**Hand-over: compact servo motor for packaging machines**

I visited a drives brand that sells through its web catalogue to builders of small packaging machines. They want a low-inertia brushless servo motor for fast start-stop axes, 8,000 a year. Single motors travel by parcel, and most returns are for bent connectors or dead feedback units. Both must be replaceable on a bench without cutting or soldering.

**Performance**
- 3.05 N m at stall, 7.91 N m peak, 5,000 rpm, 1.3 kW at 4,750 rpm.
- Rotor inertia at most 0.0001 kg m².
- Radial load halfway along the shaft end: 680 N at 1,000 rpm with 180 N axial; 390 N at 5,000 rpm with 110 N axial. Bearing life 20,000 h.
- No brake; the axis may coast.

**Their drive (fixed)**
- 230 V three-phase, 9 A continuous and 29.5 A peak, as amplitudes.
- Reads 1,024 sine/cosine periods a turn, absolute position over RS-485, and a normally closed over-temperature contact. Supplies 5 V.
- M23 cables: 17-pin signal, 9-way power. Each must be able to leave forward or to its own side, chosen after mounting.

**Their machine (fixed)**
- IEC 60072 flange: 80 j6 pilot in a recess 3.5 mm deep, four 7 mm holes on a 100 mm circle, M6 bolts.
- Shaft end 16 j6 x 40 mm, DIN 6885 key 5 x 5 x 25, M5 thread in the tip.

**Room and surroundings**
- At most 170 mm behind the mounting face, 100 mm across flange and body, 150 mm high with connectors. At most 4.2 kg.
- Indoors, air up to 40 °C, shaft level, IP51.

**Cost:** works cost under 220 euros.

The maker is a mid-sized motor works with winding, machining, welding and assembly. Around it are suppliers for plastics and rubber, sheet metal, forgings, castings of every kind, powder metal, profiles, electronics, springs and coatings.

# The design

Depths are in mm behind the mounting face.

## What the brief comes down to

1. **Torque per ampere.** 3.05 N m from 9 A asks for 0.339 N m/A.
2. **Bearing forces.** The radial load acts 20 in front of the face. With bearing centres at depths 15 and 108.5, 680 N puts 680 × 128.5 / 93.5 = 935 N on the front bearing and 255 N on the rear one.
3. **Heat.** A phase has about 0.65 ohm cold. At stall the winding loses 1.5 × 9² × 0.65 × 1.4 = 111 W, which must leave through the frame and flange.

## A rotor that is thin enough

4. **Long and thin.** The magnets' outer faces lie on 37 mm, in two rows of 25.4. Torque goes with D²L and inertia with D⁴L. At 45 mm the rotor could be 34 long, but magnets and hubs would rise from 0.000057 to 0.000084 kg m². With 0.000028 for the rest, that breaks the limit.
5. **NdFeB magnets.** Ferrite has about a third of the flux, so the stack would grow by some 100 mm and the body would pass 170.
6. **Eight poles, twelve slots, one coil per tooth.** The short coil heads stand 8.7 beyond the stack, and a needle can wind them in place. The magnet rows are turned 7.5° apart, half of the 15° cogging period.
7. **Winding.** Each coil has 152 turns of 0.425 wire, with four coils in parallel per phase. At an estimated 0.377 mWb per tooth, 1.5 × 4 × 152 × 0.377 mWb = 0.344 N m/A. At 5,000 rpm this gives 208 V peak between lines, and about 232 V with cold magnets, below the drive's 325 V.
8. **Holding the magnets.** They are glued to flats on two sintered hubs under a 0.3 glass-fibre band. A 7 g magnet pulls 32 N at top speed, which is about 5 MPa in the band if the glue does nothing. The running gap is 0.5.

## A frame around four mounting bolts

9. **Stator size.** The M6 bolts and washers come in to a radius of 44. Relieved housing corners pass them at 41.7 and leave 2.7 of wall round a 78 bore.
10. **Extrusion between two cast shields.** A housing milled from solid starts as 2.2 kg of aluminium. A one-piece cast pot, 104 deep with 1° of draft, has 1.8 per side to bore away. A sawn extrusion has neither fault; whether the cost aim carries its die and three casting dies at 8,000 a year is still to be worked out. Cast iron would add about 1.8 kg and break the mass limit.
11. **Own screws for each shield.** Four M4 hold each one, so the rear shield comes off while the front one keeps the rotor. Long tie bolts would release both.
12. **Stator seat.** The stack is 78.1 in a 78 bore. At 125 °C aluminium outgrows steel by 78 × 11.4e-6 × 105 = 0.09, so a loose pair loses its grip. Retaining compound then carries 0.016 MPa of shear at peak torque. A tighter fit would yield the corners.

## Bearings and shaft

13. **Front: 6303, fixed.** At 5,000 rpm, with 80 N of preload added to the axial load, the equivalent load is about 680 N. A 13.5 kN bearing lasts (13,500/680)³ million turns, or 26,000 h. A 6203 of 9.6 kN reaches about 10,000 h.
14. **Rear: 6202, floating** against a wave washer. Its 35 outside passes the 38.6 stator bore, so the rotor goes in with it fitted.
15. **No rubbing seals.** They would add an estimated 28 W. O-rings in both seats stop the outer rings creeping.
16. **Shaft of C45.** Its weakest loaded section is the 16.4 relief under the rear end of the front bearing: 22.5 N m gives 52 MPa, before notch effect. Even a notch factor of 3 makes that 156, below the 250 or so that C45 endures in rotating bending.

## Connectors and feedback that can be exchanged

17. **Two right-angle M23 connectors, side by side.** One behind the other would add a 28 base and pass 170. Straight ones would put the cable plugs above 150. Each elbow turns 180°.
18. **Plugs instead of soldered leads.** A ring board joins the coils and carries two sockets, which look through windows in the rear shield. The largest plug is 18.8 across its corners and passes a wire hole that is 21.6 at its narrow end.
19. **Bought encoder** on a 1:10 taper, held from turning by a spring tether with slotted feet. One plug and three screws hold it to the motor; with these undone it still wedges on the taper, which slopes 0.05 a side against a friction of 0.1 or more. A jacking thread in its hollow shaft isn't in the model yet and must be asked of its maker.
20. **Leads.** Three phase leads and earth rise in a tied bundle. Earth ends on a bare boss. Eight encoder wires and two thermal leads go to the signal connector. Three 150 °C switches in series sit on the coils, one per phase.

## Making it

- Housing: 6063-T6 extrusion, sawn, bored in one clamping, tapped, painted.
- Shields and cover: A380 die castings, with draft, cores in the heavy places and stock on the machined faces. A closer lathe finishes the front shield's mounting face, pilot and bearing seat in one clamping.
- Laminations: 0.35 electrical steel, progressive die.
- End insulators and wedges: moulded PPS-GF40.
- Shaft: turned, milled, ground between centres. Hubs: sintered, bored, ground. Balance rings: turned brass.
- Tether: stamped and formed 301 strip. Board: etched FR4. Label: die-cut polyester.
- Bought: magnets, band, wire, liners, pins, bearings, encoder, connectors, sockets, switches, seals, screws, mounting bolts.

## Putting it together

1. Bond the stack; fit insulators, liners and pins; wind; push in the wedges; solder on the board; impregnate.
2. Set the stator screw, heat the housing to 200 °C and drop in the stator, wet with compound.
3. Press rings and hubs on the shaft, glue magnets, band, balance, press on the rear bearing.
4. Fit front bearing and circlip to the front shield, press in the rotor, guide it into the stator.
5. Fit the rear shield, then the ready-wired connectors; plug in and earth.
6. Mount the encoder, set its angle with direct current in the winding, clamp, close the cover. Press in the key and add the label.

## Check against the brief

| Target | Verdict |
|---|---|
| 3.05 N m stall | 3.09 calculated, 1 % in hand; to be tested |
| 7.91 N m peak | about 8.3 estimated with saturation; to be tested |
| 5,000 rpm | back voltage fits the supply; to be tested under load |
| 1.3 kW at 4,750 rpm | needs 2.61 N m; heating to be tested |
| Inertia | met, 0.000085 of 0.0001 kg m² |
| Shaft loads, 20,000 h | met for fatigue, 26,000 h; grease life and the press fit's hold against axial push to be tested |
| Drive signals and supply | met: 1,024 sine/cosine periods, RS-485, a normally closed contact, 5 V; there is no brake |
| Pilot | met: +0.012/−0.007, which is j6; 2.8 high, fits the recess. A plainer lathe would hold +0.012/−0.009, 0.002 too loose, so a closer one finishes it, which makes the front shield dearer |
| Bolt pattern, key, tip thread | met: four 7 holes on 100, 5 x 5 x 25, M5 |
| Shaft end 16 x 40 | met: 16 j6 for the whole 40, back to the mounting face; a shoulder in front of the pilot would leave only 36.8. At the face 680 N x 20 = 13.6 N m gives 34 MPa, less than in the relief |
| Length, width, height | met with cables forward or to the side: 153 of 170, 89.4 of 100, 130.5 of 150; an elbow turned to the rear, which nobody asks for, reaches 171 |
| Mass | met, 3.7 of 4.2 kg |
| Cable directions | met: each elbow turns from 10° inward of forward to 170° outward |
| Exchange without cutting or soldering | not met yet: every lead has a plug or a screw, but the encoder wedges on its taper until it gets a jacking thread; pulling it off with that, and reaching the plugs past it, are then to be tried; a refitted encoder needs its angle set again |
| IP51 | to be tested: the bearing seals do not touch |
| 40 °C air | winding about 135 °C at stall, estimated; to be tested |
| Travel by parcel | not shown: a box that keeps blows off the connectors has to be designed and drop-tested |
| 220 euros | not costed: quotes and shop times must be added up before release; extrusion, castings, sintered hubs and needle winding serve it |

One more open point: the connector pad stands in line with the two upper mounting bolts. They must have socket heads and be tightened from the side with an angled key, as the housing leaves no room for a spanner. So four ISO 4762 M6 x 20 bolts with 1.6 washers, not in the model yet, are to go in the parcel; through the 10 flange they reach 8.4 into the machine. The buyer must still say whether this suits the machine builders.

design.py (build123d, millimetres) builds the pieces and their assembly, and ends with product, the parts list, where each made piece names the folder of its shop programs. Its other words: bodies: what moves as one, the first standing still; joins: how the copies of a body hold; joints: a tree, each at 0 in the pose drawn; holds_by: the pair that keeps a setting, or hand, or load; flexible: thin and springy; stops: copies that meet at the end of a range; cables: drawn only; order: each copy with the way it comes from, and how far; show: about six seconds of the product at work; stands: false if it is held, hung or bolted down; mounted: what a wall, door or bench holds; in_place: wound, tied or threaded where it sits; yearly: how many are made in a year; spec: the ratings, loads, sizes and flows of such a product; drives: what moves each axis; tools: tool points with their payload; tolerances: datums, sizes and fits that matter, by piece. Part 1 of 2:

FILE: design.py
"""Low-inertia brushless servo motor: 100 mm bolt circle, 50.8 mm stack, 230 V, 1.3 kW, 3.05 N m, 5000 rpm."""
import math
from functools import cache

from build123d import *


# A depth is measured back from the mounting face. Round pieces have z along the shaft, pointing to the rear,
# and y up; their angles are as seen from the rear.

# Flange and shaft end, to IEC 60072
FRAME, FLANGE_T, FLANGE_R = 89.4, 10, 7
AXIS_HEIGHT = FRAME / 2
BOLT_CIRCLE, BOLT_HOLE = 100, 7
PILOT_D, PILOT_H = 80, 2.8
SHAFT_D, SHAFT_OUT = 16, 40
KEY_W, KEY_L, KEYWAY_DEPTH, KEYWAY_RUNOUT_R = 5, 25, 3, 16  # DIN 6885
KEY_ANGLE = 60
TIP_THREAD, TIP_THREAD_DEPTH, TIP_SINK = 5, 12.5, 7
CENTRE_ANGLE, CENTRE_RELIEF = 60, {4: (4.3, 3.2), 5: (5.3, 4)}  # centres to grind on; bore and depth that set each thread back, as in DIN 332-D

# Fits and casting
SLIP, SHRINK_FIT, HUB_FIT, BEARING_FIT = 0.04, 0.1, 0.025, 0.01  # on the diameter
KEY_FIT = 0.02  # the keyway is P9, and that much narrower than its key
FIXED_RING_FIT, FLOATING_RING_PLAY = 0.01, 0.02  # of the outer rings: M6 seat in front, G6 seat at the rear
SHAFT_LIMITS = (-0.003, 0.008)  # j6, on the shaft end
PILOT_LIMITS = (-0.007, 0.012)  # j6, which takes a closer lathe
FRONT_SEAT_LIMITS, CORE_SEAT_LIMITS = (0.007, 0.015), (0.022, 0.035)  # m5 under the fixed bearing, p6 under the hubs
FRONT_BORE_LIMITS, REAR_BORE_LIMITS = (-0.02, -0.004), (0.009, 0.025)  # M6 and G6
BLANK_SCATTER = 0.045  # either way, on the lamination's outside diameter
LEAD_IN = 0.5
STOCK = 0.6  # left on cast faces that are machined
DRAFT_OUT, DRAFT_IN, DRAFT_DEEP = 1.5, 3, 1
PITCH = {2.5: 0.45, 3: 0.5, 4: 0.7, 5: 0.8}
CLEARANCE_HOLE = {2.5: 2.9, 3: 3.4, 4: 4.5}

# Bearings: bore, outside, width, outside of the inner ring
FRONT_BEARING, FRONT_BEARING_AT = (17, 47, 14, 26), 8
REAR_BEARING, REAR_BEARING_AT = (15, 35, 11, 21.4), 103
RACE_DEPTH, OUTER_RING_T, BEARING_SEAL_T, BEARING_SEAL_AT = 1.4, 3, 1, 0.3
BEARING_SEAL_GAP = 0.2  # seals and shields stand clear of the inner ring, as a rubbing lip would overheat
CLIP_T, CLIP_D = 1.75, 49.5
CLIP_BEVEL, CLIP_GROOVE_D, CLIP_RELIEF = 15, 50.5, 0.2  # the bevel wedges the outer ring against its lip, and takes up 0.13 either way
CREEP_GROOVE_DEPTH = 1.25  # an O-ring round each outer ring stops it creeping when the warm seat opens by 0.03
WAVE_ROOM, WAVE_PRELOAD = 1.5, 0.2

# Spigots with their O-rings
SPIGOT_L, SPIGOT_WALL = 7, 3.75
CORD, SEAL_GROOVE_W, SEAL_GROOVE_DEPTH, SEAL_AT = 1.5, 2, 1.15, 3.5

# Front shield
RECESS_D, HUB_D = 72.6, 54
LUG_ANGLE, POCKET_DEPTH = 34, 5.5
EJECTOR_D, EJECTOR_DEPTH, EJECTOR_SPREAD = 5.5, 0.3, 9
TIE_CIRCLE, TIE_THREAD, TIE_THREAD_DEPTH = 93, 4, 12
FRONT_TIE_ANGLES = (30, 120, 210, 300)
NOTCH_R, NOTCH_DEPTH, NOTCH_FLARE = 3.9, 6, 48
LUG_T_BACK, FRONT_WEB_BACK, FRONT_HUB_END, FRONT_LIP_D = 4, 9, 25, 41
CORE_PIN_D, SIDE_CORE_AT, SIDE_CORES, CORNER_CORE = 3, 40.9, (10, -10, -15.5), (40.6, 44, 18)  # stout cores in the flange's heavy places, clear of the gate

# Housing
BODY, BODY_END = 89, 114
RELIEF, RELIEF_R, EDGE_R = 28, 5, 1.5
SIDE_FLAT, SIDE_GROOVE_DEPTH, SIDE_GROOVE = 20.5, 3, (15.5, 17.5, 19)
FRONT_REGISTER_D = 77
HOUSING_L = BODY_END - FLANGE_T
LABEL_L, LABEL_W, LABEL_T, LABEL_R, LABEL_AT = 38, 20, 0.2, 1.5, 83

# Rear shield
REAR_W, REAR_L, PAD_W, PAD_TOP, LEDGE = 88.6, 32, 71, 45, 18
REAR_WALL = 4
CREASE_AT, CREASE_W, CREASE_DEPTH = 13, 3, 0.5
REAR_TIE_ANGLES = (30, 150, 240, 300)
REAR_HUB_D, REAR_HUB_L, REAR_LIP_D = 42, 12, 28
REAR_SEAT_END = REAR_BEARING_AT + REAR_BEARING[2] + WAVE_ROOM - BODY_END
COVER_REGISTER_D, COVER_PLAY = 75, 0.2  # the cover centres nothing, and only has to seal
TETHER_BOSS_D, EARTH_BOSS_D, BOSS_TOP, BOSS_R = 6.2, 8, 15, 31.5
TETHER_ANGLES, EARTH_ANGLE, BOSS_THREAD_DEPTH = (0, 180), 152, 8
LEAD_R, THERMAL_ANGLE, PHASE_ANGLE, WINDOW_PLAY = 27.5, 60, 105, 1  # the stator's two sockets look through windows in the wall
WIRE_HOLE, WIRE_HOLE_DEPTH = 22.8, 23.5
LOBE_CORE, LOBE_CORE_D = (37.9, -21.7), 6.8

# Rear cover
LENGTH = 153
COVER_AT = BODY_END + REAR_L
COVER_PLATE, COVER_WALL, COVER_DOME_D, COVER_INSET = 3, 2.5, 73.5, 0.5
COVER_SCREW_R, COVER_THREAD, COVER_SCREW_L = 40.6, 3, 10
COVER_PILOT_HOLE, COVER_PILOT_DEPTH = 2.75, 9  # for DIN 7500 thread-rolling screws in a die casting
PRY_W, PRY_H, PRY_AT, PRY_FLOOR = 8, 1.5, 10, 40.5  # two notches take a blade, to lever the cover off its O-ring

# Stator
SLOTS, SHEETS, SHEET_T, STACK_AT = 12, 145, 0.35, 37
STACK_L = SHEETS * SHEET_T
STACK_END = STACK_AT + STACK_L
STATOR_D, STATOR_BORE = 78, 38.6
TOOTH_W, SHOE_BACK, SLOT_BOTTOM, SLOT_OPENING, SLOT_R = 5, 20.4, 34.3, 2.2, 0.3
STACKING_CIRCLE, STACKING_HOLE, PEG_ANGLES = 73, 2, (60, 180, 300)  # far enough behind their teeth to let the flux pass on both sides
STATOR_NOTCH_FLOOR, STATOR_NOTCH_W, FUNNEL_MOUTH, FUNNEL_THROAT = 37.3, 2.6, 6.5, 2.2
STATOR_SCREW, STATOR_SCREW_L, STATOR_SCREW_AT, DOG_D, DOG_L = 3, 6, 84, 2, 1.5  # ISO 4028, under the label
PEG_D, PEG_L, POST_CIRCLE, POST_D, POST_H, BOARD_PEG_HOLE = 1.7, 2.5, 71, 2.8, 13.5, 2.1
LINER_T, LINER_PLAY, LINER_LIP, LINER_OUT = 0.25, 0.03, 4.3, 3  # it stands out of the stack by the creepage that 230 V asks
CAP_D, CAP_PLAY, CAP_WALL, CROWN_T, CROWN_R = 76.4, 0.15, 1.3, 1.2, 1.1
CAP_T = LINER_OUT + CROWN_T
GATE_FLAT = 37.5  # from the axis; the gate's vestige stays inside the rim, and so passes the housing's shoulder
GUARD_H, INNER_GUARD, OUTER_GUARD = 9.2, (1.4, 5.4), (2.2, 12)  # thickness and width
TURNS, COIL_WIRE = 152, 0.425  # 0.488 over its enamel: 64 % of the 44.7 mm2 between liner and needle lane
COIL_FROM, COIL_TO, COIL_HEAD, NEEDLE_LANE = 22, 34, 4.5, 2
COIL_W, HEAD_TOP = TOOTH_W + 2 * (LINER_PLAY + LINER_T), CAP_T + COIL_HEAD  # inside a coil; its height over the stack
WEDGE_PLAY, BLADE_ROOT, BLADE_TIP, BLADE_REACH = 0.1, 1.7, 1.3, 34.9
TERMINAL_D, TERMINAL_L, TERMINAL_DEPTH, TERMINAL_FIT, TERMINAL_R, TERMINAL_SPAN, TERMINAL_TURNS = 0.8, 10, 3, 0.01, 35, 5.6, 4
BOARD_D, BOARD_BORE, BOARD_T = 76, 46, 1.6
BOARD_AT = STACK_END + POST_H
COIL_PAD_HOLE, TAIL_PLAY, TAIL_OUT = 1.1, 0.3, 1
SWITCH_D, SWITCH_H, SWITCH_ANGLES = 7, 3, (330, 0, 30)  # one on a coil of each phase
SLEEVE_D, SLEEVE_FLOOR = 9, 0.6
PHASE_WAYS, THERMAL_WAYS = (3, 5.7, 1.4, 7), (2, 3, 0.7, 6)  # of a socket: ways, pitch, diameter of its tails, thickness
HEADER_H, HEADER_WALL, HEADER_FLOOR, HEADER_END, PLUG_GRIP, PLUG_PLAY, BARB = 14, 0.9, 3, 3, 6, 0.05, 0.35
PIN_TOP, CONTACT_WALL = 10, 0.45

# Rotor
POLES, ROW_L, ROW_SKEW = 8, 25.4, 7.5
CORE_SEAT_D, CORE_FLATS, CORE_CORNER_R = 20, 30, 0.8
MAGNET_D, MAGNET_W, BAND_T = 37, 11.6, 0.3
BALANCE_D, BALANCE_T = 30, 4  # a 3 mm hole, 3 deep, in a ring's free face takes out 2.2 g mm; G2.5 leaves 3.3 g mm in all
COLLAR_D, REAR_SHANK_D, STUB_D = 23, 19.5, 12
SHOULDER_AT = 0  # the shaft end keeps its 16 j6 back to the mounting face
UNDERCUT_W, UNDERCUT_DEPTH = 2, 0.3
TAPER_AT, TAPER_L, TAPER_D, TAPER = 124, 11, 9.2, 0.1
SHAFT_END = TAPER_AT + TAPER_L
ENCODER_THREAD, ENCODER_THREAD_DEPTH, TAIL_SINK = 4, 11.5, 6

# Encoder and tether
TETHER_AT, TETHER_T, TETHER_R = TAPER_AT, 0.3, 1.8
TETHER_D, TETHER_BORE, TETHER_LEG, TETHER_W, TETHER_REACH = 38, 20, 25, 14, 35.5
TETHER_SLOT, TETHER_SLOT_W = 6, 3.6
TETHER_RISE = BODY_END + BOSS_TOP - TETHER_AT
ENCODER_AT = TETHER_AT + TETHER_T
ENCODER_D, ENCODER_L, ENCODER_SHAFT_D, ENCODER_BOSS_L = 46, 17.5, 14, 11
ENCODER_SCREW_CIRCLE, ENCODER_SCREW_SEAT, DISC_AT = 30, 15, 13
ENCODER_PAD_D, ENCODER_PAD_H, ENCODER_PAD_ANGLES = 6, 1, (70, 110, 250, 290)  # the tether touches the encoder only on these, across its legs
SOCKET_FROM, SOCKET_TO, SOCKET_W, SOCKET_H, PLUG_END, PLUG_PITCH, PLUG_TIGHT = 13, 19, 14.5, 4.5, 22, 1.5, 0.02
LUG_T, LUG_L, LUG_BARREL_D, LUG_AXIS = 0.8, 11, 3.4, 1.8
BUNDLE_PITCH, BUNDLE_FROM, BUNDLE_TO, TIE_AT, TIE_BORE = 2.1, 33, 49, 38.5, 5  # the power leads, tied under their swivel

# M23 connectors
CONNECTOR_X, CONNECTOR_AT = 20, 130
BASE_W, BASE_H, BASE_SEAT, BASE_SCREW_PITCH, BASE_THREAD_DEPTH = 28, 5.5, 4, 22.6, 4.8
NECK_D, NECK_AT, SWIVEL_D, ELBOW_BORE = 24, 11, 20.5, 17.5
BARREL_HEIGHT, ELBOW_D, ELBOW_BACK, ELBOW_FRONT = 27.5, 25.5, 12, 19
ELBOW_MITRE = (3.5, 6)
BARREL_D, BARREL_BORE, BARREL_COLLAR_D, BARREL_REACH = 23, 20, 26.5, 40
INSERT_FACE, PIN_TAIL = 25, 14
SWIVEL, SWIVEL_INWARD, STOP_LUG = 180, 10, 20
FEEDBACK_POSE, POWER_POSE = 9, 15
BASE_SEAL_D, BASE_CORD, BASE_GROOVE_DEPTH = 24, 1, 0.8


def polar(radius, angle):
    return radius * math.cos(math.radians(angle)), radius * math.sin(math.radians(angle))


def lean(height, angle):
    """How far a face with that draft moves over the height."""
    return height * math.tan(math.radians(angle))


SIGNAL_PINS = [polar(6.4, 90 + 360 * (k + 0.5) / 11) for k in range(11)] + [polar(3.3, 90 + 72 * k) for k in range(5)] + [(0, 0)]
POWER_PINS = [polar(5.8, angle) for angle in (180, 120, 60, 0)]
SPARE_WAYS = [polar(5.6, angle) for angle in (225, 255, 285, 315)] + [(0, 0)]
COVER_SCREWS = [polar(COVER_SCREW_R, 90 * k) for k in range(4)]
BASE_SCREWS = [(a * BASE_SCREW_PITCH / 2, b * BASE_SCREW_PITCH / 2) for a in (1, -1) for b in (1, -1)]
ENCODER_SCREWS = [polar(ENCODER_SCREW_CIRCLE / 2, angle) for angle in ENCODER_PAD_ANGLES]
SLOT_ANGLE = 360 / SLOTS
PEGS = [polar(STACKING_CIRCLE / 2, angle) for angle in PEG_ANGLES]
POSTS = [polar(POST_CIRCLE / 2, angle) for angle in PEG_ANGLES]
FRONT_SPIGOT_BORE, REAR_SPIGOT_BORE, COVER_SPIGOT_BORE = [d - 2 * SPIGOT_WALL for d in (FRONT_REGISTER_D, STATOR_D, COVER_REGISTER_D)]
FRONT_BORE_D, REAR_BORE_D = FRONT_BEARING[1] - FIXED_RING_FIT, REAR_BEARING[1] + FLOATING_RING_PLAY
FRONT_CREEP_AT, REAR_CREEP_AT = FRONT_BEARING_AT + FRONT_BEARING[2] / 2, REAR_BEARING_AT + REAR_BEARING[2] / 2


def turned(point, angle):
    return tuple(Vector(*point).rotate(Axis.Z, angle))[:2]


def side_by_side(ways):
    """Where the contacts of a socket lie, from its middle."""
    count, pitch = ways[:2]
    return [(k - (count - 1) / 2) * pitch for k in range(count)]


def header_size(ways):
    """Thickness and width of a socket."""
    count, pitch, _, thick = ways
    return thick, (count - 1) * pitch + 2 * HEADER_END


COIL_PADS = [[turned((TERMINAL_R, side * TERMINAL_SPAN / 2), k * SLOT_ANGLE) for side in (1, -1)] for k in range(SLOTS)]
PHASE_PADS = [turned((LEAD_R, y), PHASE_ANGLE) for y in side_by_side(PHASE_WAYS)]
THERMAL_PADS = [[turned((LEAD_R, y), angle) for y in side_by_side(THERMAL_WAYS)] for angle in (*SWITCH_ANGLES, THERMAL_ANGLE)]


def section(*points):
    """A half section through the z axis; points are (radius, z), or (radius, z, corner radius)."""
    return outline(points, Plane.XZ)


def outline(points, plane=Plane.XY):
    """A closed outline; points are (x, y), or (x, y, corner radius)."""
    with BuildSketch(plane) as sketch:
        with BuildLine():
            Polyline(*[p[:2] for p in points], close=True)
        make_face()
        for p in points:
            if len(p) > 2:
                fillet(sketch.vertices().sort_by_distance((p[0], p[1], 0))[0], p[2])
    return sketch.sketch


def cast_boss(radius, root, tip):
    """The half section of a round boss that stands on the face at z = root, with its draft and a fillet."""
    foot, under = radius + lean(abs(tip - root), DRAFT_IN), root - math.copysign(1, tip - root)
    return section((0, under), (foot + 0.65, under), (foot + 0.65, root), (foot, root, 0.6), (radius, tip), (0, tip))


def drafted(sketch, height, angle):
    """A sketch on a plane across z, raised by height and narrowing by that draft as it rises (widening, if the angle is negative)."""
    way, blocks = (0, 0, math.copysign(1, height)), []
    for face in sketch.faces():
        with BuildPart() as block:
            extrude(face, amount=abs(height), dir=way)
            draft([wall for wall in block.faces() if abs(wall.normal_at().Z) < 0.5], Plane(face.center(), z_dir=way), angle)
        blocks.append(block.part)
    return blocks


def both_sides(half):
    """The points of a right half, followed by their mirror images."""
    return [*half, *[(-p[0], *p[1:]) for p in reversed(half) if p[0]]]


def ring(inner_d, outer_d, z0, z1):
    return section((inner_d / 2, z0), (outer_d / 2, z0), (outer_d / 2, z1), (inner_d / 2, z1))


def drill_depth(thread, depth):
    """A blind hole is drilled three pitches deeper than its thread."""
    return depth + 3 * PITCH[thread]


@cache
def blind_hole(d, depth, *mouth):
    """The room of a drilled hole that goes down from z = 0; mouth is the outline of what is cut wider."""
    with BuildPart() as hole:
        revolve(section((0, 0), *(mouth or [(d / 2, 0)]), (d / 2, -depth), (0, -depth - lean(d / 2, 31))), Axis.Z)
    return hole.part


def tapped_hole(thread, depth, centre=0):
    """Chamfered; or with a centre of that diameter, behind whose cone a plain bore keeps the thread clear of the machine's point."""
    core, mouth = round(thread - PITCH[thread], 2), [(thread / 2 + 0.3, 0), (thread / 2, -0.3)]
    if centre:
        bore, deep = CENTRE_RELIEF[thread]
        mouth = [(centre / 2, 0), (bore / 2, -lean((centre - bore) / 2, 90 - CENTRE_ANGLE / 2)), (bore / 2, -deep), (thread / 2, -deep - lean((bore - thread) / 2, 31))]
    return blind_hole(core, drill_depth(thread, depth), *mouth, (thread / 2, -depth), (core / 2, -depth))


def creep_groove(bearing, middle):
    return ring(bearing[1] - 1, bearing[1] + 2 * CREEP_GROOVE_DEPTH, middle - SEAL_GROOVE_W / 2, middle + SEAL_GROOVE_W / 2)


def clip_flank(d):
    """The depth of the circlip's bevel at that diameter."""
    return FRONT_BEARING_AT - CLIP_T + lean((d - FRONT_BORE_D) / 2, CLIP_BEVEL)


def spigot(bore, root, way, play=SLIP):
    """The turned outline of a spigot for that bore, from its root to its tip, with the O-ring's groove."""
    r, floor = (bore - play) / 2, bore / 2 - SEAL_GROOVE_DEPTH
    near, far = SEAL_AT - SEAL_GROOVE_W / 2, SEAL_AT + SEAL_GROOVE_W / 2
    steps = [(r, 0), (r, near), (floor, near), (floor, far), (r, far), (r, SPIGOT_L - LEAD_IN), (r - LEAD_IN, SPIGOT_L)]
    return [(radius, root + way * z) for radius, z in steps]


# ---------------------------------------------------------------- front shield

@cache
def front_casting():
    """The front shield as it leaves the die; z = 0 is the mounting face."""
    nose, back, tip, end = -PILOT_H - STOCK, FLANGE_T + STOCK, FLANGE_T + SPIGOT_L + STOCK, FRONT_HUB_END
    seat_end = FRONT_BEARING_AT + FRONT_BEARING[2] - STOCK
    seat, lip, hub = FRONT_BEARING[1] / 2 - STOCK, FRONT_LIP_D / 2 - STOCK, HUB_D / 2
    tie_x, tie_y = polar(TIE_CIRCLE / 2, FRONT_TIE_ANGLES[0])
    with BuildPart() as casting:
        # flange, pilot, spigot and bearing hub
        with BuildSketch(Plane.XY.offset(back)):
            RectangleRounded(FRAME, FRAME, FLANGE_R)
        extrude(amount=-(back + STOCK), taper=DRAFT_OUT)
        revolve(cast_boss(PILOT_D / 2 + STOCK, -STOCK, nose), Axis.Z)
        revolve(cast_boss(FRONT_REGISTER_D / 2 + STOCK, back, tip), Axis.Z)
        core_in = hub + lean(end - FRONT_WEB_BACK, DRAFT_IN)
        core_out = FRONT_SPIGOT_BORE / 2 - lean(tip - FRONT_WEB_BACK, DRAFT_IN)
        revolve(section((0, FRONT_WEB_BACK), (core_out, FRONT_WEB_BACK, 1), (FRONT_SPIGOT_BORE / 2, tip), (0, tip)), Axis.Z, mode=Mode.SUBTRACT)
        revolve(section((0, FRONT_WEB_BACK - 1), (core_in + 2, FRONT_WEB_BACK - 1), (core_in + 2, FRONT_WEB_BACK), (core_in, FRONT_WEB_BACK, 1), (hub, end, 1.5), (0, end)), Axis.Z)
        revolve(section((0, nose), (seat, nose), (seat - lean(seat_end - nose, 2), seat_end, 0.8), (lip - lean(end - seat_end, DRAFT_IN), seat_end), (lip, end), (0, end)), Axis.Z, mode=Mode.SUBTRACT)
        # recess round the hub, four pockets between the lugs, ejector marks on the lugs
        slope = lean(-nose, DRAFT_IN)
        revolve(section((hub, nose), (hub + slope, 0, 0.8), (RECESS_D / 2 - slope, 0, 0.6), (RECESS_D / 2, nose)), Axis.Z, mode=Mode.SUBTRACT)
        with PolarLocations(0, 4):
            add(front_pocket(), mode=Mode.SUBTRACT)
        marks = [polar((HUB_D + RECESS_D) / 4, 45 + 90 * k + side * EJECTOR_SPREAD) for k in range(4) for side in (1, -1)]
        with Locations(*marks):
            Cylinder(EJECTOR_D / 2, 2 * EJECTOR_DEPTH, mode=Mode.SUBTRACT)
        add(flange_cores(), mode=Mode.SUBTRACT)
        # notches for the screw heads: one flank square to the edge, the other flared
        with BuildSketch(Plane.XY.offset(NOTCH_DEPTH)) as notch:
            with PolarLocations(0, 4):
                edge_x, edge_y = polar(NOTCH_R, 270 - NOTCH_FLARE)
                run_x, run_y = polar(14, -NOTCH_FLARE)
                add(notch_outline(tie_x, tie_y, edge_x, edge_y, run_x, run_y))
        add(drafted(notch.sketch, -(NOTCH_DEPTH + 1), -DRAFT_IN), mode=Mode.SUBTRACT)
        # cored bolt holes
        with Locations((0, 0, FLANGE_T / 2)), PolarLocations(BOLT_CIRCLE / 2, 4, 45):
            Cone(BOLT_HOLE / 2 - 0.3, BOLT_HOLE / 2 - 0.3 - lean(FLANGE_T + 2, DRAFT_IN), FLANGE_T + 2, mode=Mode.SUBTRACT)
    return casting.part


def notch_outline(x, y, edge_x, edge_y, run_x, run_y):
    with BuildSketch() as notch:
        with BuildLine():
            far = x + edge_x + run_x
            Polyline((x, y + NOTCH_R), (far, y + NOTCH_R), (far, y + edge_y + run_y), (x + edge_x, y + edge_y))
            ThreePointArc((x + edge_x, y + edge_y), (x - NOTCH_R, y), (x, y + NOTCH_R))
        make_face()
    return notch.sketch


def ring_sector(inner, outer, angle, corner):
    with BuildSketch() as piece:
        Circle(outer)
        Circle(inner, mode=Mode.SUBTRACT)
        add(outline([(1, 0), polar(2 * outer, -angle / 2), polar(2 * outer, angle / 2)]), mode=Mode.INTERSECT)
        fillet(piece.vertices().filter_by(lambda v: abs(v.Y) > 0.01), corner)
    return piece.sketch


def front_pocket():
    """The room of one pocket between two lugs, drafted all round."""
    with BuildPart() as pocket:
        add(drafted(Pos(0, 0, POCKET_DEPTH) * ring_sector(HUB_D / 2 + 1.3, RECESS_D / 2 - 1.2, 90 - LUG_ANGLE, 1.5), -(POCKET_DEPTH + 0.1), -DRAFT_IN))
        fillet(pocket.faces().sort_by(Axis.Z)[-1].edges(), 0.9)
    return pocket.part


@cache
def flange_cores():
    """The rooms that core the flange from behind: under the lugs, inside the bolt holes, and under the housing's end.."""
    with BuildSketch(Plane.XY.offset(LUG_T_BACK)) as cores:
        with PolarLocations(0, 4, 45):
            add(ring_sector(HUB_D / 2 + 2.4, FRONT_SPIGOT_BORE / 2 - 1.9, LUG_ANGLE - 8, 1))
            add(ring_sector(*CORNER_CORE, 1.2))
        with PolarLocations(SIDE_CORE_AT, 4), Locations(*[(0, y) for y in SIDE_CORES]):
            Circle(CORE_PIN_D / 2)
        with PolarLocations(TIE_CIRCLE / 2 - 0.5, 4, 90 - FRONT_TIE_ANGLES[0]):
            Circle(2)
    rooms = drafted(cores.sketch, FLANGE_T + STOCK - LUG_T_BACK + 0.2, -DRAFT_IN)
    return [room.fillet(0.6, room.faces().sort_by(Axis.Z)[0].edges()) for room in rooms]


@cache
def make_front_shield():
    nose, far = -PILOT_H, FRAME
    seat, seat_end, groove = FRONT_BORE_D / 2, FRONT_BEARING_AT + FRONT_BEARING[2], FRONT_BEARING_AT + CLIP_RELIEF
    tip = FLANGE_T + SPIGOT_L
    with BuildPart() as shield:
        add(front_casting())
        # mounting face, pilot and bearing seat with the circlip's groove
        revolve(section((0, nose - 1), (far, nose - 1), (far, 0), (PILOT_D / 2, 0), (PILOT_D / 2, nose + LEAD_IN), (PILOT_D / 2 - LEAD_IN, nose),
                        (seat + LEAD_IN, nose), (seat, nose + LEAD_IN), (seat, clip_flank(FRONT_BORE_D)), (CLIP_GROOVE_D / 2, clip_flank(CLIP_GROOVE_D)), (CLIP_GROOVE_D / 2, groove),
                        (seat, groove), (seat, seat_end), (FRONT_LIP_D / 2, seat_end), (FRONT_LIP_D / 2, FRONT_HUB_END), (0, FRONT_HUB_END)), Axis.Z, mode=Mode.SUBTRACT)
        revolve(creep_groove(FRONT_BEARING, FRONT_CREEP_AT), Axis.Z, mode=Mode.SUBTRACT)
        # back of the flange and spigot
        revolve(section((far, FLANGE_T), *spigot(FRONT_REGISTER_D, FLANGE_T, 1), (FRONT_SPIGOT_BORE / 2 - 1, tip), (FRONT_SPIGOT_BORE / 2 - 1, tip + 1), (far, tip + 1)), Axis.Z, mode=Mode.SUBTRACT)
        with PolarLocations(BOLT_CIRCLE / 2, 4, 45):
            Hole(BOLT_HOLE / 2)
        with Locations(*[polar(TIE_CIRCLE / 2, angle) for angle in FRONT_TIE_ANGLES]):
            Hole(CLEARANCE_HOLE[TIE_THREAD] / 2)
    return shield.part


# ---------------------------------------------------------------- housing

def housing_points():
    """The outside of the extrusion: plain top and bottom, relieved corners, two grooves in each side."""
    half, floor = BODY / 2, BODY / 2 - SIDE_GROOVE_DEPTH
    quarter = [(half, SIDE_FLAT / 2, 1), (floor, SIDE_GROOVE[0], 1), (floor, SIDE_GROOVE[1], 0.8), (half, SIDE_GROOVE[2], 0.8),
               (half, RELIEF, EDGE_R), (RELIEF, RELIEF, RELIEF_R), (RELIEF, half, EDGE_R)]
    return both_sides([(x, -y, r) for x, y, r in reversed(quarter)] + quarter)


@cache
def make_housing():
    """z = 0 is the front end."""
    front, stator, shoulder = FRONT_REGISTER_D / 2, STATOR_D / 2, STACK_AT - FLANGE_T
    with BuildPart() as housing:
        extrude(outline(housing_points()), amount=HOUSING_L)
        # registers and stator seat with its shoulder
        revolve(section((0, 0), (front + LEAD_IN, 0), (front, 2 * LEAD_IN), (front, shoulder), (stator, shoulder), (stator, HOUSING_L - 2 * LEAD_IN),
                        (stator + LEAD_IN, HOUSING_L), (0, HOUSING_L)), Axis.Z, mode=Mode.SUBTRACT)
        with Locations(*[Pos(*polar(TIE_CIRCLE / 2, angle)) * Rot(180, 0, 0) for angle in FRONT_TIE_ANGLES],
                       *[Pos(*polar(TIE_CIRCLE / 2, angle), HOUSING_L) for angle in REAR_TIE_ANGLES]):
            add(tapped_hole(TIE_THREAD, TIE_THREAD_DEPTH), mode=Mode.SUBTRACT)
        with Locations(Plane.YZ.offset(BODY / 2)), Locations((0, STATOR_SCREW_AT - FLANGE_T)):
            add(tapped_hole(STATOR_SCREW, STATOR_SCREW_L + 1), mode=Mode.SUBTRACT)
    return housing.part


def make_label():
    with BuildPart() as label:
        with BuildSketch():
            RectangleRounded(LABEL_L, LABEL_W, LABEL_R)
        extrude(amount=LABEL_T)
    return label.part


# ---------------------------------------------------------------- rear shield and cover

def rear_outline(top, inset=0, lugs=False, z=0):
    """The rear shield's section: connector pad on top, two creases in each side, and reliefs for four screw heads unless it is cut through their lugs.
    With an inset it is the cover's, which has no creases."""
    half, pad, corner = REAR_W / 2 - inset, PAD_W / 2 - inset, RELIEF - inset
    r_out, r_in = EDGE_R + 0.5, 3
    crease = [(half, -CREASE_W / 2), (half - CREASE_DEPTH, 0, 1), (half, CREASE_W / 2)]
    side = [] if inset else [(x, y + at_y, *r) for at_y in (-CREASE_AT, CREASE_AT) for x, y, *r in crease]
    if lugs:
        points = [(corner, -half, r_out), (corner, -corner, RELIEF_R), (half, -corner, r_out), *side, (half, corner, r_out), (pad, corner, r_in)]
    else:
        ledge = LEDGE - inset
        points = [(ledge, -half, r_out), (ledge, -pad, r_in), (corner, -pad, r_out), (corner, -corner, RELIEF_R), (half, -corner, r_out), *side, (half, ledge, r_out), (pad, ledge, r_in)]
    return outline(both_sides([*points, (pad, top - inset, r_out)]), Plane.XY.offset(z))


def wire_hole_core():
    """The room of one passage under a connector, narrowing downward from z = 0."""
    with BuildPart() as core:
        revolve(section((0, 2), (WIRE_HOLE / 2 + lean(2, DRAFT_OUT), 2), (WIRE_HOLE / 2 - lean(WIRE_HOLE_DEPTH, DRAFT_OUT), -WIRE_HOLE_DEPTH), (0, -WIRE_HOLE_DEPTH)), Axis.Z)
    return core.part


def lobe_core():
    """The room that cores out a lower corner, under the cover."""
    end = REAR_L + STOCK
    with BuildPart() as core:
        revolve(section((0, REAR_WALL), (LOBE_CORE_D / 2 - lean(end - REAR_WALL, DRAFT_OUT), REAR_WALL, 1.5), (LOBE_CORE_D / 2, end), (0, end)), Axis.Z)
    return core.part


@cache
def socket_windows():
    """The rooms of the windows for the stator's sockets."""
    with BuildSketch(Plane.XY.offset(REAR_WALL)) as windows:
        for ways, angle in ((PHASE_WAYS, PHASE_ANGLE), (THERMAL_WAYS, THERMAL_ANGLE)):
            with PolarLocations(LEAD_R, 1, angle):
                RectangleRounded(*[size + 2 * WINDOW_PLAY for size in header_size(ways)], 1.5)
    return drafted(windows.sketch, -REAR_WALL, -2 * DRAFT_IN)


PAD_SEATS = [Plane((side * CONNECTOR_X, PAD_TOP, CONNECTOR_AT - BODY_END), x_dir=(1, 0, 0), z_dir=(0, 1, 0)).location for side in (1, -1)]


@cache
def rear_cavity():
    """The room of the encoder's cavity, less the bosses for the tether and the earth screw."""
    mouth, end = (COVER_REGISTER_D - STOCK) / 2, REAR_L + STOCK
    with BuildPart() as cavity:
        revolve(section((0, REAR_WALL), (mouth - lean(end - REAR_WALL, DRAFT_DEEP), REAR_WALL), (mouth, end), (0, end)), Axis.Z)
        with BuildSketch(Plane.XY.offset(BOSS_TOP + STOCK)) as bosses:
            for angles, d in ((TETHER_ANGLES, TETHER_BOSS_D), ((EARTH_ANGLE,), EARTH_BOSS_D)):
                with Locations(*[Rot(0, 0, angle) * Pos(BOSS_R + d / 2, 0) for angle in angles]):
                    SlotCenterToCenter(d, d)
        add(drafted(bosses.sketch, -BOSS_TOP, -DRAFT_OUT), mode=Mode.SUBTRACT)
        roots = [edge for edge in cavity.edges() if edge.bounding_box().size.Z > BOSS_TOP / 2 and edge.center().Z < BOSS_TOP and math.hypot(edge.center().X, edge.center().Y) > mouth - 1]
        fillet(roots + cavity.faces().sort_by(Axis.Z)[0].edges(), 1)
    return cavity.part


@cache
def rear_casting():
    """The rear shield as it leaves the die; z = 0 is the face that meets the housing."""
    face, end, tip, nose = -STOCK, REAR_L + STOCK, -SPIGOT_L - STOCK, -REAR_HUB_L - STOCK
    seat, lip, hub = REAR_BEARING[1] / 2 - STOCK, REAR_LIP_D / 2 - STOCK, REAR_HUB_D / 2
    seat_end = REAR_SEAT_END - STOCK
    top = PAD_TOP + STOCK + lean(REAR_L / 2, DRAFT_DEEP)
    with BuildPart() as casting:
        add(drafted(rear_outline(top, z=face), end - face, DRAFT_DEEP))
        add(drafted(rear_outline(top, lugs=True, z=face), REAR_WALL - face, DRAFT_DEEP))
        # spigot and bearing hub
        revolve(cast_boss(STATOR_D / 2 + STOCK, face, tip), Axis.Z)
        revolve(section((0, tip), (REAR_SPIGOT_BORE / 2 + 0.5, tip), (REAR_SPIGOT_BORE / 2 + 0.5 - lean(-tip, DRAFT_IN), 0, 0.8), (0, 0)), Axis.Z, mode=Mode.SUBTRACT)
        revolve(section((0, 1), (hub + 2, 1), (hub + 2, 0), (hub, 0, 0.8), (hub - lean(-nose, 2), nose), (0, nose)), Axis.Z)
        revolve(section((0, nose), (seat, nose), (seat - lean(seat_end - nose, DRAFT_IN), seat_end, 0.8), (lip - lean(REAR_WALL - seat_end, DRAFT_IN), seat_end),
                        (lip, REAR_WALL), (0, REAR_WALL)), Axis.Z, mode=Mode.SUBTRACT)
        add(rear_cavity(), mode=Mode.SUBTRACT)
        with Locations(*[(side * LOBE_CORE[0], LOBE_CORE[1]) for side in (1, -1)]):
            add(lobe_core(), mode=Mode.SUBTRACT)
        add(socket_windows(), mode=Mode.SUBTRACT)
        with Locations(*PAD_SEATS):
            add(wire_hole_core(), mode=Mode.SUBTRACT)
    return casting.part


@cache
def make_rear_shield():
    far, nose, seat, register = FRAME, -REAR_HUB_L, REAR_BORE_D / 2, COVER_REGISTER_D / 2
    with BuildPart() as shield:
        add(rear_casting())
        # joint face, spigot and bearing seat
        revolve(section((far, 0), *spigot(STATOR_D, 0, -1), (REAR_HUB_D / 2 + 2, -SPIGOT_L), (REAR_HUB_D / 2 + 2, nose), (seat + LEAD_IN, nose), (seat, nose + LEAD_IN),
                        (seat, REAR_SEAT_END), (REAR_LIP_D / 2, REAR_SEAT_END), (REAR_LIP_D / 2, REAR_WALL), (0, REAR_WALL), (0, nose - 1), (far, nose - 1)), Axis.Z, mode=Mode.SUBTRACT)
        revolve(creep_groove(REAR_BEARING, REAR_CREEP_AT - BODY_END), Axis.Z, mode=Mode.SUBTRACT)
        # back face, the cover's register and the faces of the bosses
        revolve(section((0, BOSS_TOP), (register, BOSS_TOP), (register, REAR_L - 2 * LEAD_IN), (register + LEAD_IN, REAR_L),
                        (far, REAR_L), (far, REAR_L + 1), (0, REAR_L + 1)), Axis.Z, mode=Mode.SUBTRACT)
        # connector pad
        with Locations((0, PAD_TOP, REAR_L / 2)):
            Box(FRAME, 3, REAR_L + 2, align=(Align.CENTER, Align.MIN, Align.CENTER), mode=Mode.SUBTRACT)
        with Locations(*PAD_SEATS), Locations(*BASE_SCREWS):
            add(tapped_hole(3, BASE_THREAD_DEPTH), mode=Mode.SUBTRACT)
        # holes
        with Locations(*[(*polar(BOSS_R, angle), BOSS_TOP) for angle in TETHER_ANGLES]):
            add(tapped_hole(3, BOSS_THREAD_DEPTH), mode=Mode.SUBTRACT)
        with Locations((*polar(BOSS_R, EARTH_ANGLE), BOSS_TOP)):
            add(tapped_hole(4, BOSS_THREAD_DEPTH), mode=Mode.SUBTRACT)
        with Locations(*[(x, y, REAR_L) for x, y in COVER_SCREWS]):
            add(blind_hole(COVER_PILOT_HOLE, COVER_PILOT_DEPTH), mode=Mode.SUBTRACT)
        with Locations(*[(*polar(TIE_CIRCLE / 2, angle), REAR_WALL) for angle in REAR_TIE_ANGLES]):
            Hole(CLEARANCE_HOLE[TIE_THREAD] / 2, REAR_WALL + 1)
    return shield.part


@cache
def pry_notches():
    """The rooms of the notches in the cover's joint face, at top and bottom."""
    with BuildSketch(Plane.XY.offset(PRY_H)) as notches:
        with PolarLocations(0, 2), Locations((PRY_AT, PRY_FLOOR)):
            RectangleRounded(PRY_W, PRY_W, 1.5, align=(Align.CENTER, Align.MIN))
    return [room.fillet(0.5, room.faces().sort_by(Axis.Z)[-1].edges()) for room in drafted(notches.sketch, -(PRY_H + STOCK), -2 * DRAFT_IN)]


@cache
def cover_casting():
    """The rear cover as it leaves the die."""
    face, tip, top, outer = -STOCK, -SPIGOT_L - STOCK, LENGTH - COVER_AT, COVER_REGISTER_D / 2 + STOCK
    with BuildPart() as casting:
        add(drafted(rear_outline(PAD_TOP, COVER_INSET, z=face), COVER_PLATE - face, DRAFT_IN))
        revolve(cast_boss(outer, face, tip), Axis.Z)
        revolve(section((0, COVER_PLATE - 1), (COVER_DOME_D / 2 + 1.5, COVER_PLATE - 1), (COVER_DOME_D / 2 + 1.5, COVER_PLATE), (COVER_DOME_D / 2, COVER_PLATE, 1),
                        (COVER_DOME_D / 2 - lean(top - COVER_PLATE, 10), top, 2.5), (0, top)), Axis.Z)
        revolve(section((0, tip), (COVER_SPIGOT_BORE / 2 + 0.5, tip), (COVER_SPIGOT_BORE / 2 + 0.5 - lean(top - COVER_WALL - tip, DRAFT_IN), top - COVER_WALL, 1.5), (0, top - COVER_WALL)), Axis.Z, mode=Mode.SUBTRACT)
        add(pry_notches(), mode=Mode.SUBTRACT)
    return casting.part


@cache
def make_rear_cover():
    with BuildPart() as cover:
        add(cover_casting())
        revolve(section((FRAME, 0), *spigot(COVER_REGISTER_D, 0, -1, COVER_PLAY), (0, -SPIGOT_L), (0, -SPIGOT_L - 1), (FRAME, -SPIGOT_L - 1)), Axis.Z, mode=Mode.SUBTRACT)
        with Locations(*COVER_SCREWS):
            Hole(CLEARANCE_HOLE[COVER_THREAD] / 2)
    return cover.part


# ---------------------------------------------------------------- rotor

FRONT_SEAT_D, CORE_PRESS_D, REAR_SEAT_D = FRONT_BEARING[0] + BEARING_FIT, CORE_SEAT_D + HUB_FIT, REAR_BEARING[0] + BEARING_FIT
COLLAR_AT, STUB_AT = FRONT_BEARING_AT + FRONT_BEARING[2], REAR_BEARING_AT + REAR_BEARING[2]
CORE_AT, CORE_END = STACK_AT - BALANCE_T, STACK_AT + 2 * ROW_L + BALANCE_T  # the seat of the hubs and both balance rings
# Reliefs at the ground shoulders: seat diameter and the depth at which each begins
UNDERCUTS = [(FRONT_SEAT_D, COLLAR_AT - UNDERCUT_W), (CORE_PRESS_D, CORE_AT), (REAR_SEAT_D, REAR_BEARING_AT), (TAPER_D, TAPER_AT)]


def shaft_steps(stock=0):
    """The shaft's outline from the tip to the tail as (diameter, depth), with that stock on the ground diameters."""
    c, end, seat, core, rear = LEAD_IN, SHAFT_D + stock, FRONT_SEAT_D + stock, CORE_PRESS_D + stock, REAR_SEAT_D + stock
    return [(SHAFT_D - 2 * c, -SHAFT_OUT), (end, -SHAFT_OUT + c + stock / 2), (end, SHOULDER_AT + stock / 2), (seat, SHOULDER_AT + 0.5 + stock / 2),
            (seat, COLLAR_AT), (COLLAR_D, COLLAR_AT), (COLLAR_D, CORE_AT), (core, CORE_AT), (core, CORE_END), (REAR_SHANK_D, CORE_END + 1),
            (REAR_SHANK_D, REAR_BEARING_AT), (rear, REAR_BEARING_AT), (rear, STUB_AT - c - stock / 2), (REAR_SEAT_D - 2 * c, STUB_AT), (STUB_D, STUB_AT), (STUB_D, TAPER_AT),
            (TAPER_D + stock, TAPER_AT), (TAPER_D - TAPER * (TAPER_L - c) + stock, SHAFT_END - c - stock / 2), (TAPER_D - TAPER * TAPER_L - 2 * c, SHAFT_END)]


@cache
def make_shaft():
    """z = 0 lies in the mounting face; the keyway looks along x."""
    floor, key_end = SHAFT_D / 2 - KEYWAY_DEPTH, KEY_L - SHAFT_OUT
    with BuildPart() as shaft:
        revolve(section((0, -SHAFT_OUT), *[(d / 2, z) for d, z in shaft_steps()], (0, SHAFT_END)), Axis.Z)
        for d, z in UNDERCUTS:
            revolve(ring(d - 2 * UNDERCUT_DEPTH, d + 1, z, z + UNDERCUT_W), Axis.Z, mode=Mode.SUBTRACT)
        with BuildSketch(Plane.XZ) as keyway:
            with Locations((floor + KEYWAY_RUNOUT_R, key_end - KEY_L / 2)):
                SlotCenterToCenter(KEY_L, 2 * KEYWAY_RUNOUT_R, rotation=90)
        extrude(keyway.sketch, amount=(KEY_W - KEY_FIT) / 2, both=True, mode=Mode.SUBTRACT)
        with Locations(Pos(0, 0, -SHAFT_OUT) * Rot(180, 0, 0)):
            add(tapped_hole(TIP_THREAD, TIP_THREAD_DEPTH, TIP_SINK), mode=Mode.SUBTRACT)
        with Locations((0, 0, SHAFT_END)):
            add(tapped_hole(ENCODER_THREAD, ENCODER_THREAD_DEPTH, TAIL_SINK), mode=Mode.SUBTRACT)
    return shaft.part


def make_key():
    with BuildPart() as key:
        Box(KEY_W, KEY_W, KEY_L, align=(Align.MIN, Align.CENTER, Align.MIN))
        chamfer(key.edges(), 0.25)
    return key.part


def rotor_hub_outline():
    """Eight flat seats, on which a gluing jig centres the magnets."""
    with BuildSketch() as hub:
        RegularPolygon(CORE_FLATS / 2, POLES, major_radius=False, rotation=180 / POLES)
        fillet(hub.vertices(), CORE_CORNER_R)
    return hub.sketch


def make_rotor_hub():
    with BuildPart() as hub:
        extrude(rotor_hub_outline(), amount=ROW_L)
        revolve(section((0, 0), (CORE_SEAT_D / 2 + LEAD_IN, 0), (CORE_SEAT_D / 2, LEAD_IN), (CORE_SEAT_D / 2, ROW_L), (0, ROW_L)), Axis.Z, mode=Mode.SUBTRACT)
    return hub.part


def make_balance_ring():
    """Stock for balancing, at each end of the magnets: the finished rotor is spun, and drilled in these two planes.."""
    with BuildPart() as disc:
        revolve(section((CORE_SEAT_D / 2 + LEAD_IN, 0), (BALANCE_D / 2 - LEAD_IN, 0), (BALANCE_D / 2, LEAD_IN), (BALANCE_D / 2, BALANCE_T), (CORE_SEAT_D / 2, BALANCE_T), (CORE_SEAT_D / 2, LEAD_IN)), Axis.Z)
    return disc.part


def make_magnet():
    with BuildPart() as magnet:
        with BuildSketch(Plane.XY.offset(0.1)):
            Circle(MAGNET_D / 2)
            with Locations((CORE_FLATS / 2, 0)):
                Rectangle(5, MAGNET_W, align=(Align.MIN, Align.CENTER), mode=Mode.INTERSECT)
        extrude(amount=ROW_L - 0.2)
    return magnet.part


def make_magnet_band():
    with BuildPart() as band:
        revolve(ring(MAGNET_D, MAGNET_D + 2 * BAND_T, 0, 2 * ROW_L), Axis.Z)
    return band.part


def ball_track(bearing):
    """The radius of the balls' track, and that of a ball."""
    _, outside, _, shoulder = bearing
    inner, outer = shoulder / 2 - RACE_DEPTH, outside / 2 - OUTER_RING_T + RACE_DEPTH / 2
    return (inner + outer) / 2, (outer - inner) / 2


def make_inner_ring(bearing):
    (bore, _, width, shoulder), (track, ball) = bearing, ball_track(bearing)
    with BuildPart() as inner:
        revolve(section((bore / 2, 0, 0.6), (shoulder / 2, 0), (shoulder / 2, width), (bore / 2, width, 0.6)), Axis.Z)
        with Locations((0, 0, width / 2)):
            Torus(track, ball + 0.03, mode=Mode.SUBTRACT)
    return inner.part


def make_outer_ring(bearing):
    """The outer ring together with the room that its balls sweep."""
    (_, outside, width, _), (track, ball) = bearing, ball_track(bearing)
    with BuildPart() as outer:
        revolve(section((outside / 2 - OUTER_RING_T, 0), (outside / 2, 0, 0.6), (outside / 2, width, 0.6), (outside / 2 - OUTER_RING_T, width)), Axis.Z)
        with Locations((0, 0, width / 2)):
            Torus(track, ball)
    return outer.part


def make_bearing_seal(bearing):
    _, outside, _, shoulder = bearing
    with BuildPart() as seal:
        revolve(ring(shoulder + 2 * BEARING_SEAL_GAP, outside - 2 * OUTER_RING_T, 0, BEARING_SEAL_T), Axis.Z)
    return seal.part


def make_circlip():
    """As it sits in its groove, with the eyes downward."""
    eye_r, eye_angle = 20.8, 19
    with BuildPart() as clip:
        with BuildSketch():
            Circle(CLIP_D / 2)
            with Locations((0, -1)):
                Circle(CLIP_D / 2 - 3.4, mode=Mode.SUBTRACT)
            eyes = [polar(eye_r, 270 + side * eye_angle) for side in (1, -1)]
            with Locations(*eyes):
                Circle(3)
                Circle(1.25, mode=Mode.SUBTRACT)
            add(outline([(0, 0), polar(30, 270 - 11.5), polar(30, 270 + 11.5)]), mode=Mode.SUBTRACT)
        extrude(amount=CLIP_T)
        revolve(section((FRONT_BORE_D / 2, 0), (CLIP_GROOVE_D / 2, 0), (CLIP_GROOVE_D / 2, clip_flank(CLIP_GROOVE_D) - clip_flank(FRONT_BORE_D))), Axis.Z, mode=Mode.SUBTRACT)
    return clip.part


def make_wave_washer():
    thick, waves, points = 0.4, 3, 24
    rise = WAVE_ROOM + WAVE_PRELOAD - thick
    rims = [Edge.make_spline([Vector(*polar(d / 2, 360 * k / points), rise * (1 - math.cos(waves * math.tau * k / points)) / 2) for k in range(points)], periodic=True) for d in (28.2, 34.2)]
    with BuildPart() as washer:
        extrude(Face.make_surface_from_curves(*rims), amount=thick, dir=(0, 0, 1))
    return washer.part


# ---------------------------------------------------------------- stator

def with_next_tooth(points):
    """Points beside the tooth on the x axis, followed by their mirror images beside the next tooth."""
    cos, sin = polar(1, SLOT_ANGLE)
    return [*points, *[(x * cos + y * sin, x * sin - y * cos, *r) for x, y, *r in reversed(points) if y < lean(x, SLOT_ANGLE / 2) - 0.01]]


def slot_points():
    """One slot, with the gap between the tooth shoes through which the winding needle runs."""
    half, flank = SLOT_ANGLE / 2, TOOTH_W / 2
    edge = lambda along: (along, lean(along, half) - SLOT_OPENING / 2 / math.cos(math.radians(half)))
    return with_next_tooth([edge(STATOR_BORE / 2 - 2), edge(SHOE_BACK), (SHOE_BACK, flank, SLOT_R), (SLOT_BOTTOM, flank, SLOT_R), (SLOT_BOTTOM, lean(SLOT_BOTTOM, half))])


NOTCH_POINTS = [(STATOR_NOTCH_FLOOR, STATOR_NOTCH_W / 2), (STATOR_NOTCH_FLOOR, -STATOR_NOTCH_W / 2),
                (STATOR_D / 2 + 0.4, -STATOR_NOTCH_W / 2), (STATOR_D / 2 + 0.4, STATOR_NOTCH_W / 2)]


@cache
def make_lamination():
    with BuildPart() as sheet:
        with BuildSketch():
            Circle((STATOR_D + SHRINK_FIT) / 2)
            Circle(STATOR_BORE / 2, mode=Mode.SUBTRACT)
            with PolarLocations(0, SLOTS):
                add(outline(slot_points()), mode=Mode.SUBTRACT)
            with Locations(*PEGS):
                Circle(STACKING_HOLE / 2, mode=Mode.SUBTRACT)
            add(outline(NOTCH_POINTS), mode=Mode.SUBTRACT)
        extrude(amount=SHEET_T)
    return sheet.part


@cache
def make_slot_liner():
    """Paper that lies on shoes, flanks and bottom of one slot, and stands out at both ends; z = 0 is the front of the stack."""
    def lining(inset, corner):
        shoe, flank, bottom = SHOE_BACK + inset, TOOTH_W / 2 + inset, SLOT_BOTTOM - inset
        return with_next_tooth([(shoe, LINER_LIP), (shoe, flank, corner), (bottom, flank, corner), (bottom, lean(bottom, SLOT_ANGLE / 2))])
    with BuildPart() as liner:
        extrude(outline(lining(LINER_PLAY, 2 * LINER_T) + lining(LINER_PLAY + LINER_T, LINER_T)[::-1], Plane.XY.offset(-LINER_OUT)), amount=STACK_L + 2 * LINER_OUT)
    return liner.part

@cache
def funnel():
    """The room of the notch in the insulator's rim, which finds the stator screw's dog from 3 degrees off and leads it into the stack's notch."""
    flank = [(FUNNEL_THROAT / 2, 0), (FUNNEL_THROAT / 2 + 0.02, 0.5), (FUNNEL_MOUTH / 2, LINER_OUT)]
    with BuildPart() as room:
        extrude(outline(both_sides(flank), Plane.YZ.offset(STATOR_NOTCH_FLOOR)), amount=3, dir=(1, 0, 0))
    return room.part


@cache
def make_end_insulator():
    """z = 0 lies on the stack. Each tooth's cover stands between two liners, and its round crown laps their edges, so that the wire touches neither edge nor iron.
    Guards keep the coil heads and hold the terminals; three posts carry the board."""
    inner, flank, bottom = COIL_FROM - INNER_GUARD[0], TOOTH_W / 2 - CAP_PLAY, SLOT_BOTTOM + CAP_PLAY
    with BuildPart() as cap:
        with BuildSketch():
            Circle(CAP_D / 2)
            with Locations((-GATE_FLAT, 0)):
                Rectangle(CAP_D, CAP_D, align=(Align.MAX, Align.CENTER), mode=Mode.SUBTRACT)
            RegularPolygon(inner, SLOTS, major_radius=False, rotation=SLOT_ANGLE / 2, mode=Mode.SUBTRACT)
            with PolarLocations(0, SLOTS):
                add(outline(with_next_tooth([(inner - 2, flank), (bottom, flank, 0.5), (bottom, lean(bottom, SLOT_ANGLE / 2))])), mode=Mode.SUBTRACT)
        extrude(amount=LINER_OUT)
        crown = outline(both_sides([(COIL_W / 2, LINER_OUT), (COIL_W / 2, CAP_T, CROWN_R)]), Plane.YZ.offset(COIL_FROM - 0.2))
        with PolarLocations(0, SLOTS):
            add(extrude(crown, amount=COIL_TO - COIL_FROM + 0.4, dir=(1, 0, 0), mode=Mode.PRIVATE))
        with BuildSketch(Plane.XY.offset(LINER_OUT)) as guards:
            with PolarLocations(COIL_FROM - INNER_GUARD[0] / 2, SLOTS):
                RectangleRounded(*INNER_GUARD, 0.4)
            with PolarLocations(COIL_TO + OUTER_GUARD[0] / 2, SLOTS):
                RectangleRounded(*OUTER_GUARD, 0.6)
        add(drafted(guards.sketch, GUARD_H - LINER_OUT, 0.6))
        with BuildSketch() as hollows:
            with PolarLocations((COIL_FROM + COIL_TO) / 2, SLOTS):
                SlotOverall(COIL_TO - COIL_FROM, 2 * (flank - CAP_WALL))
        add(drafted(hollows.sketch, CAP_T - CAP_WALL, 1), mode=Mode.SUBTRACT)
        with Locations(*[(x, y, LINER_OUT) for x, y in POSTS]):
            Cone(POST_D / 2, POST_D / 2 - lean(POST_H - LINER_OUT, 0.6), POST_H - LINER_OUT, align=(Align.CENTER, Align.CENTER, Align.MIN))
        peg = revolve(section((0, 0), (PEG_D / 2, 0), (PEG_D / 2, PEG_L - LEAD_IN), (PEG_D / 2 - 0.3, PEG_L), (0, PEG_L)), Axis.Z, mode=Mode.PRIVATE)
        with Locations(*[Pos(x, y, POST_H) for x, y in POSTS], *[Pos(x, y) * Rot(180, 0, 0) for x, y in PEGS]):
            add(peg)
        with Locations(*[(x, y, GUARD_H) for x, y in sum(COIL_PADS, [])]):
            Hole((TERMINAL_D - TERMINAL_FIT) / 2, TERMINAL_DEPTH)
        add(funnel(), mode=Mode.SUBTRACT)
    return cap.part


def in_slot(x, y):
    """A point beside the tooth on the x axis, as its distance from the slot's middle plane and from the motor's axis."""
    along, across = turned((x, y), -SLOT_ANGLE / 2)
    return -across, along


WEDGE_AT = in_slot(COIL_FROM - WEDGE_PLAY, COIL_W / 2 + WEDGE_PLAY)[1]


@cache
def make_slot_wedge():
    """Pushed into the needle's lane after winding. Its head shuts the slot and lies along the liner's lips for 3 mm of creepage;
    its blade parts the two phases, as far as the tops of their heads. y runs along the slot, and z outward from the head's widest line."""
    under, over, flank = SHOE_BACK + LINER_PLAY + LINER_T + WEDGE_PLAY, COIL_FROM - WEDGE_PLAY, COIL_W / 2 + WEDGE_PLAY
    root = lean(over, SLOT_ANGLE / 2) - BLADE_ROOT / 2 / math.cos(math.radians(SLOT_ANGLE / 2))
    half = [(0, in_slot(under, lean(under, SLOT_ANGLE / 2))[1]), (*in_slot(under, flank), 0.3), in_slot(over, flank), (*in_slot(over, root), 0.3), (BLADE_TIP / 2, BLADE_REACH, 0.5)]
    end, high = STACK_L / 2 + HEAD_TOP, BLADE_REACH - WEDGE_AT
    with BuildPart() as wedge:
        extrude(section(*both_sides([(x, z - WEDGE_AT, *r) for x, z, *r in half])), amount=end, both=True)
        extrude(outline(both_sides([(end - LEAD_IN, -2), (end, 0), (end - LEAD_IN, high + 1)]), Plane.YZ), amount=COIL_W, both=True, mode=Mode.INTERSECT)
    return wedge.part


def make_terminal():
    with BuildPart() as pin:
        revolve(section((0, 0), (0.2, 0), (TERMINAL_D / 2, 0.4), (TERMINAL_D / 2, TERMINAL_L - 0.6), (0.1, TERMINAL_L), (0, TERMINAL_L)), Axis.Z)
    return pin.part


@cache
def make_coil():
    """The turns round the tooth on the x axis; each end runs over the guard and is wrapped round its terminal. z = 0 is the front of the stack."""
    window, wrap = STACK_L + 2 * CAP_T, STACK_L + GUARD_H
    middle = lambda along: Plane((along, 0, STACK_L / 2), x_dir=(0, 1, 0), z_dir=(1, 0, 0))
    with BuildPart() as coil:
        for along in (COIL_FROM, COIL_TO):
            with BuildSketch(middle(along)):
                RectangleRounded(2 * lean(along, SLOT_ANGLE / 2) - NEEDLE_LANE, window + 2 * COIL_HEAD, 4)
        loft(ruled=True)
        with BuildSketch(middle(COIL_FROM)):
            RectangleRounded(COIL_W, window, CROWN_R)
        extrude(amount=COIL_TO - COIL_FROM, mode=Mode.SUBTRACT)
        for y in (TERMINAL_SPAN / 2, -TERMINAL_SPAN / 2):
            with BuildLine() as lead:
                FilletPolyline((COIL_TO - 2, y, STACK_L + HEAD_TOP - 1), (COIL_TO - 2, y, wrap + COIL_WIRE), (TERMINAL_R, y, wrap + COIL_WIRE), radius=1)
            with BuildSketch(Plane(lead.line @ 0, z_dir=lead.line % 0)):
                Circle(COIL_WIRE / 2)
            sweep(path=lead.line)
            with Locations((TERMINAL_R, y, wrap)):
                Cylinder(TERMINAL_D / 2 + COIL_WIRE, TERMINAL_TURNS * COIL_WIRE, align=(Align.CENTER, Align.CENTER, Align.MIN))
                Cylinder(TERMINAL_D / 2, TERMINAL_TURNS * COIL_WIRE, align=(Align.CENTER, Align.CENTER, Align.MIN), mode=Mode.SUBTRACT)
    return coil.part


def make_connection_board():
    with BuildPart() as board:
        with BuildSketch():
            Circle(BOARD_D / 2)
            Circle(BOARD_BORE / 2, mode=Mode.SUBTRACT)
            for places, d in ((POSTS, BOARD_PEG_HOLE), (sum(COIL_PADS, []), COIL_PAD_HOLE), (PHASE_PADS, PHASE_WAYS[2] + TAIL_PLAY), (sum(THERMAL_PADS, []), THERMAL_WAYS[2] + TAIL_PLAY)):
                with Locations(*places):
                    Circle(d / 2, mode=Mode.SUBTRACT)
        extrude(amount=BOARD_T)
    return board.part


def make_thermal_switch():
    """z = 0 lies on the coil; its two legs are soldered into the board."""
    with BuildPart() as switch:
        revolve(section((0, SLEEVE_FLOOR), (SWITCH_D / 2, SLEEVE_FLOOR), (SWITCH_D / 2, SLEEVE_FLOOR + SWITCH_H, 0.8), (0, SLEEVE_FLOOR + SWITCH_H)), Axis.Z)
        with Locations(*[(0, y, SWITCH_H) for y in side_by_side(THERMAL_WAYS)]):
            Cylinder(THERMAL_WAYS[2] / 2, POST_H - HEAD_TOP + BOARD_T + TAIL_OUT - SWITCH_H, align=(Align.CENTER, Align.CENTER, Align.MIN))
    return switch.part


def make_switch_sleeve():
    """A second insulation over each switch's own cap, and over the tails of their socket: from the board to the coil, 7 mm of creepage."""
    high = POST_H - HEAD_TOP
    with BuildPart() as sleeve:
        revolve(section((0, 0), (SLEEVE_D / 2, 0, 0.8), (SLEEVE_D / 2, high), (SWITCH_D / 2, high), (SWITCH_D / 2, SLEEVE_FLOOR), (0, SLEEVE_FLOOR)), Axis.Z)
    return sleeve.part


def plug_nose(ways, play):
    """The outline of what enters a socket; one cut corner keys it."""
    x, y = [size / 2 - HEADER_WALL - play for size in header_size(ways)]
    return outline([(-x, -y), (x, -y), (x, y), (1.2 - x, y), (-x, y - 1.2)], Plane.XY.offset(HEADER_FLOOR))
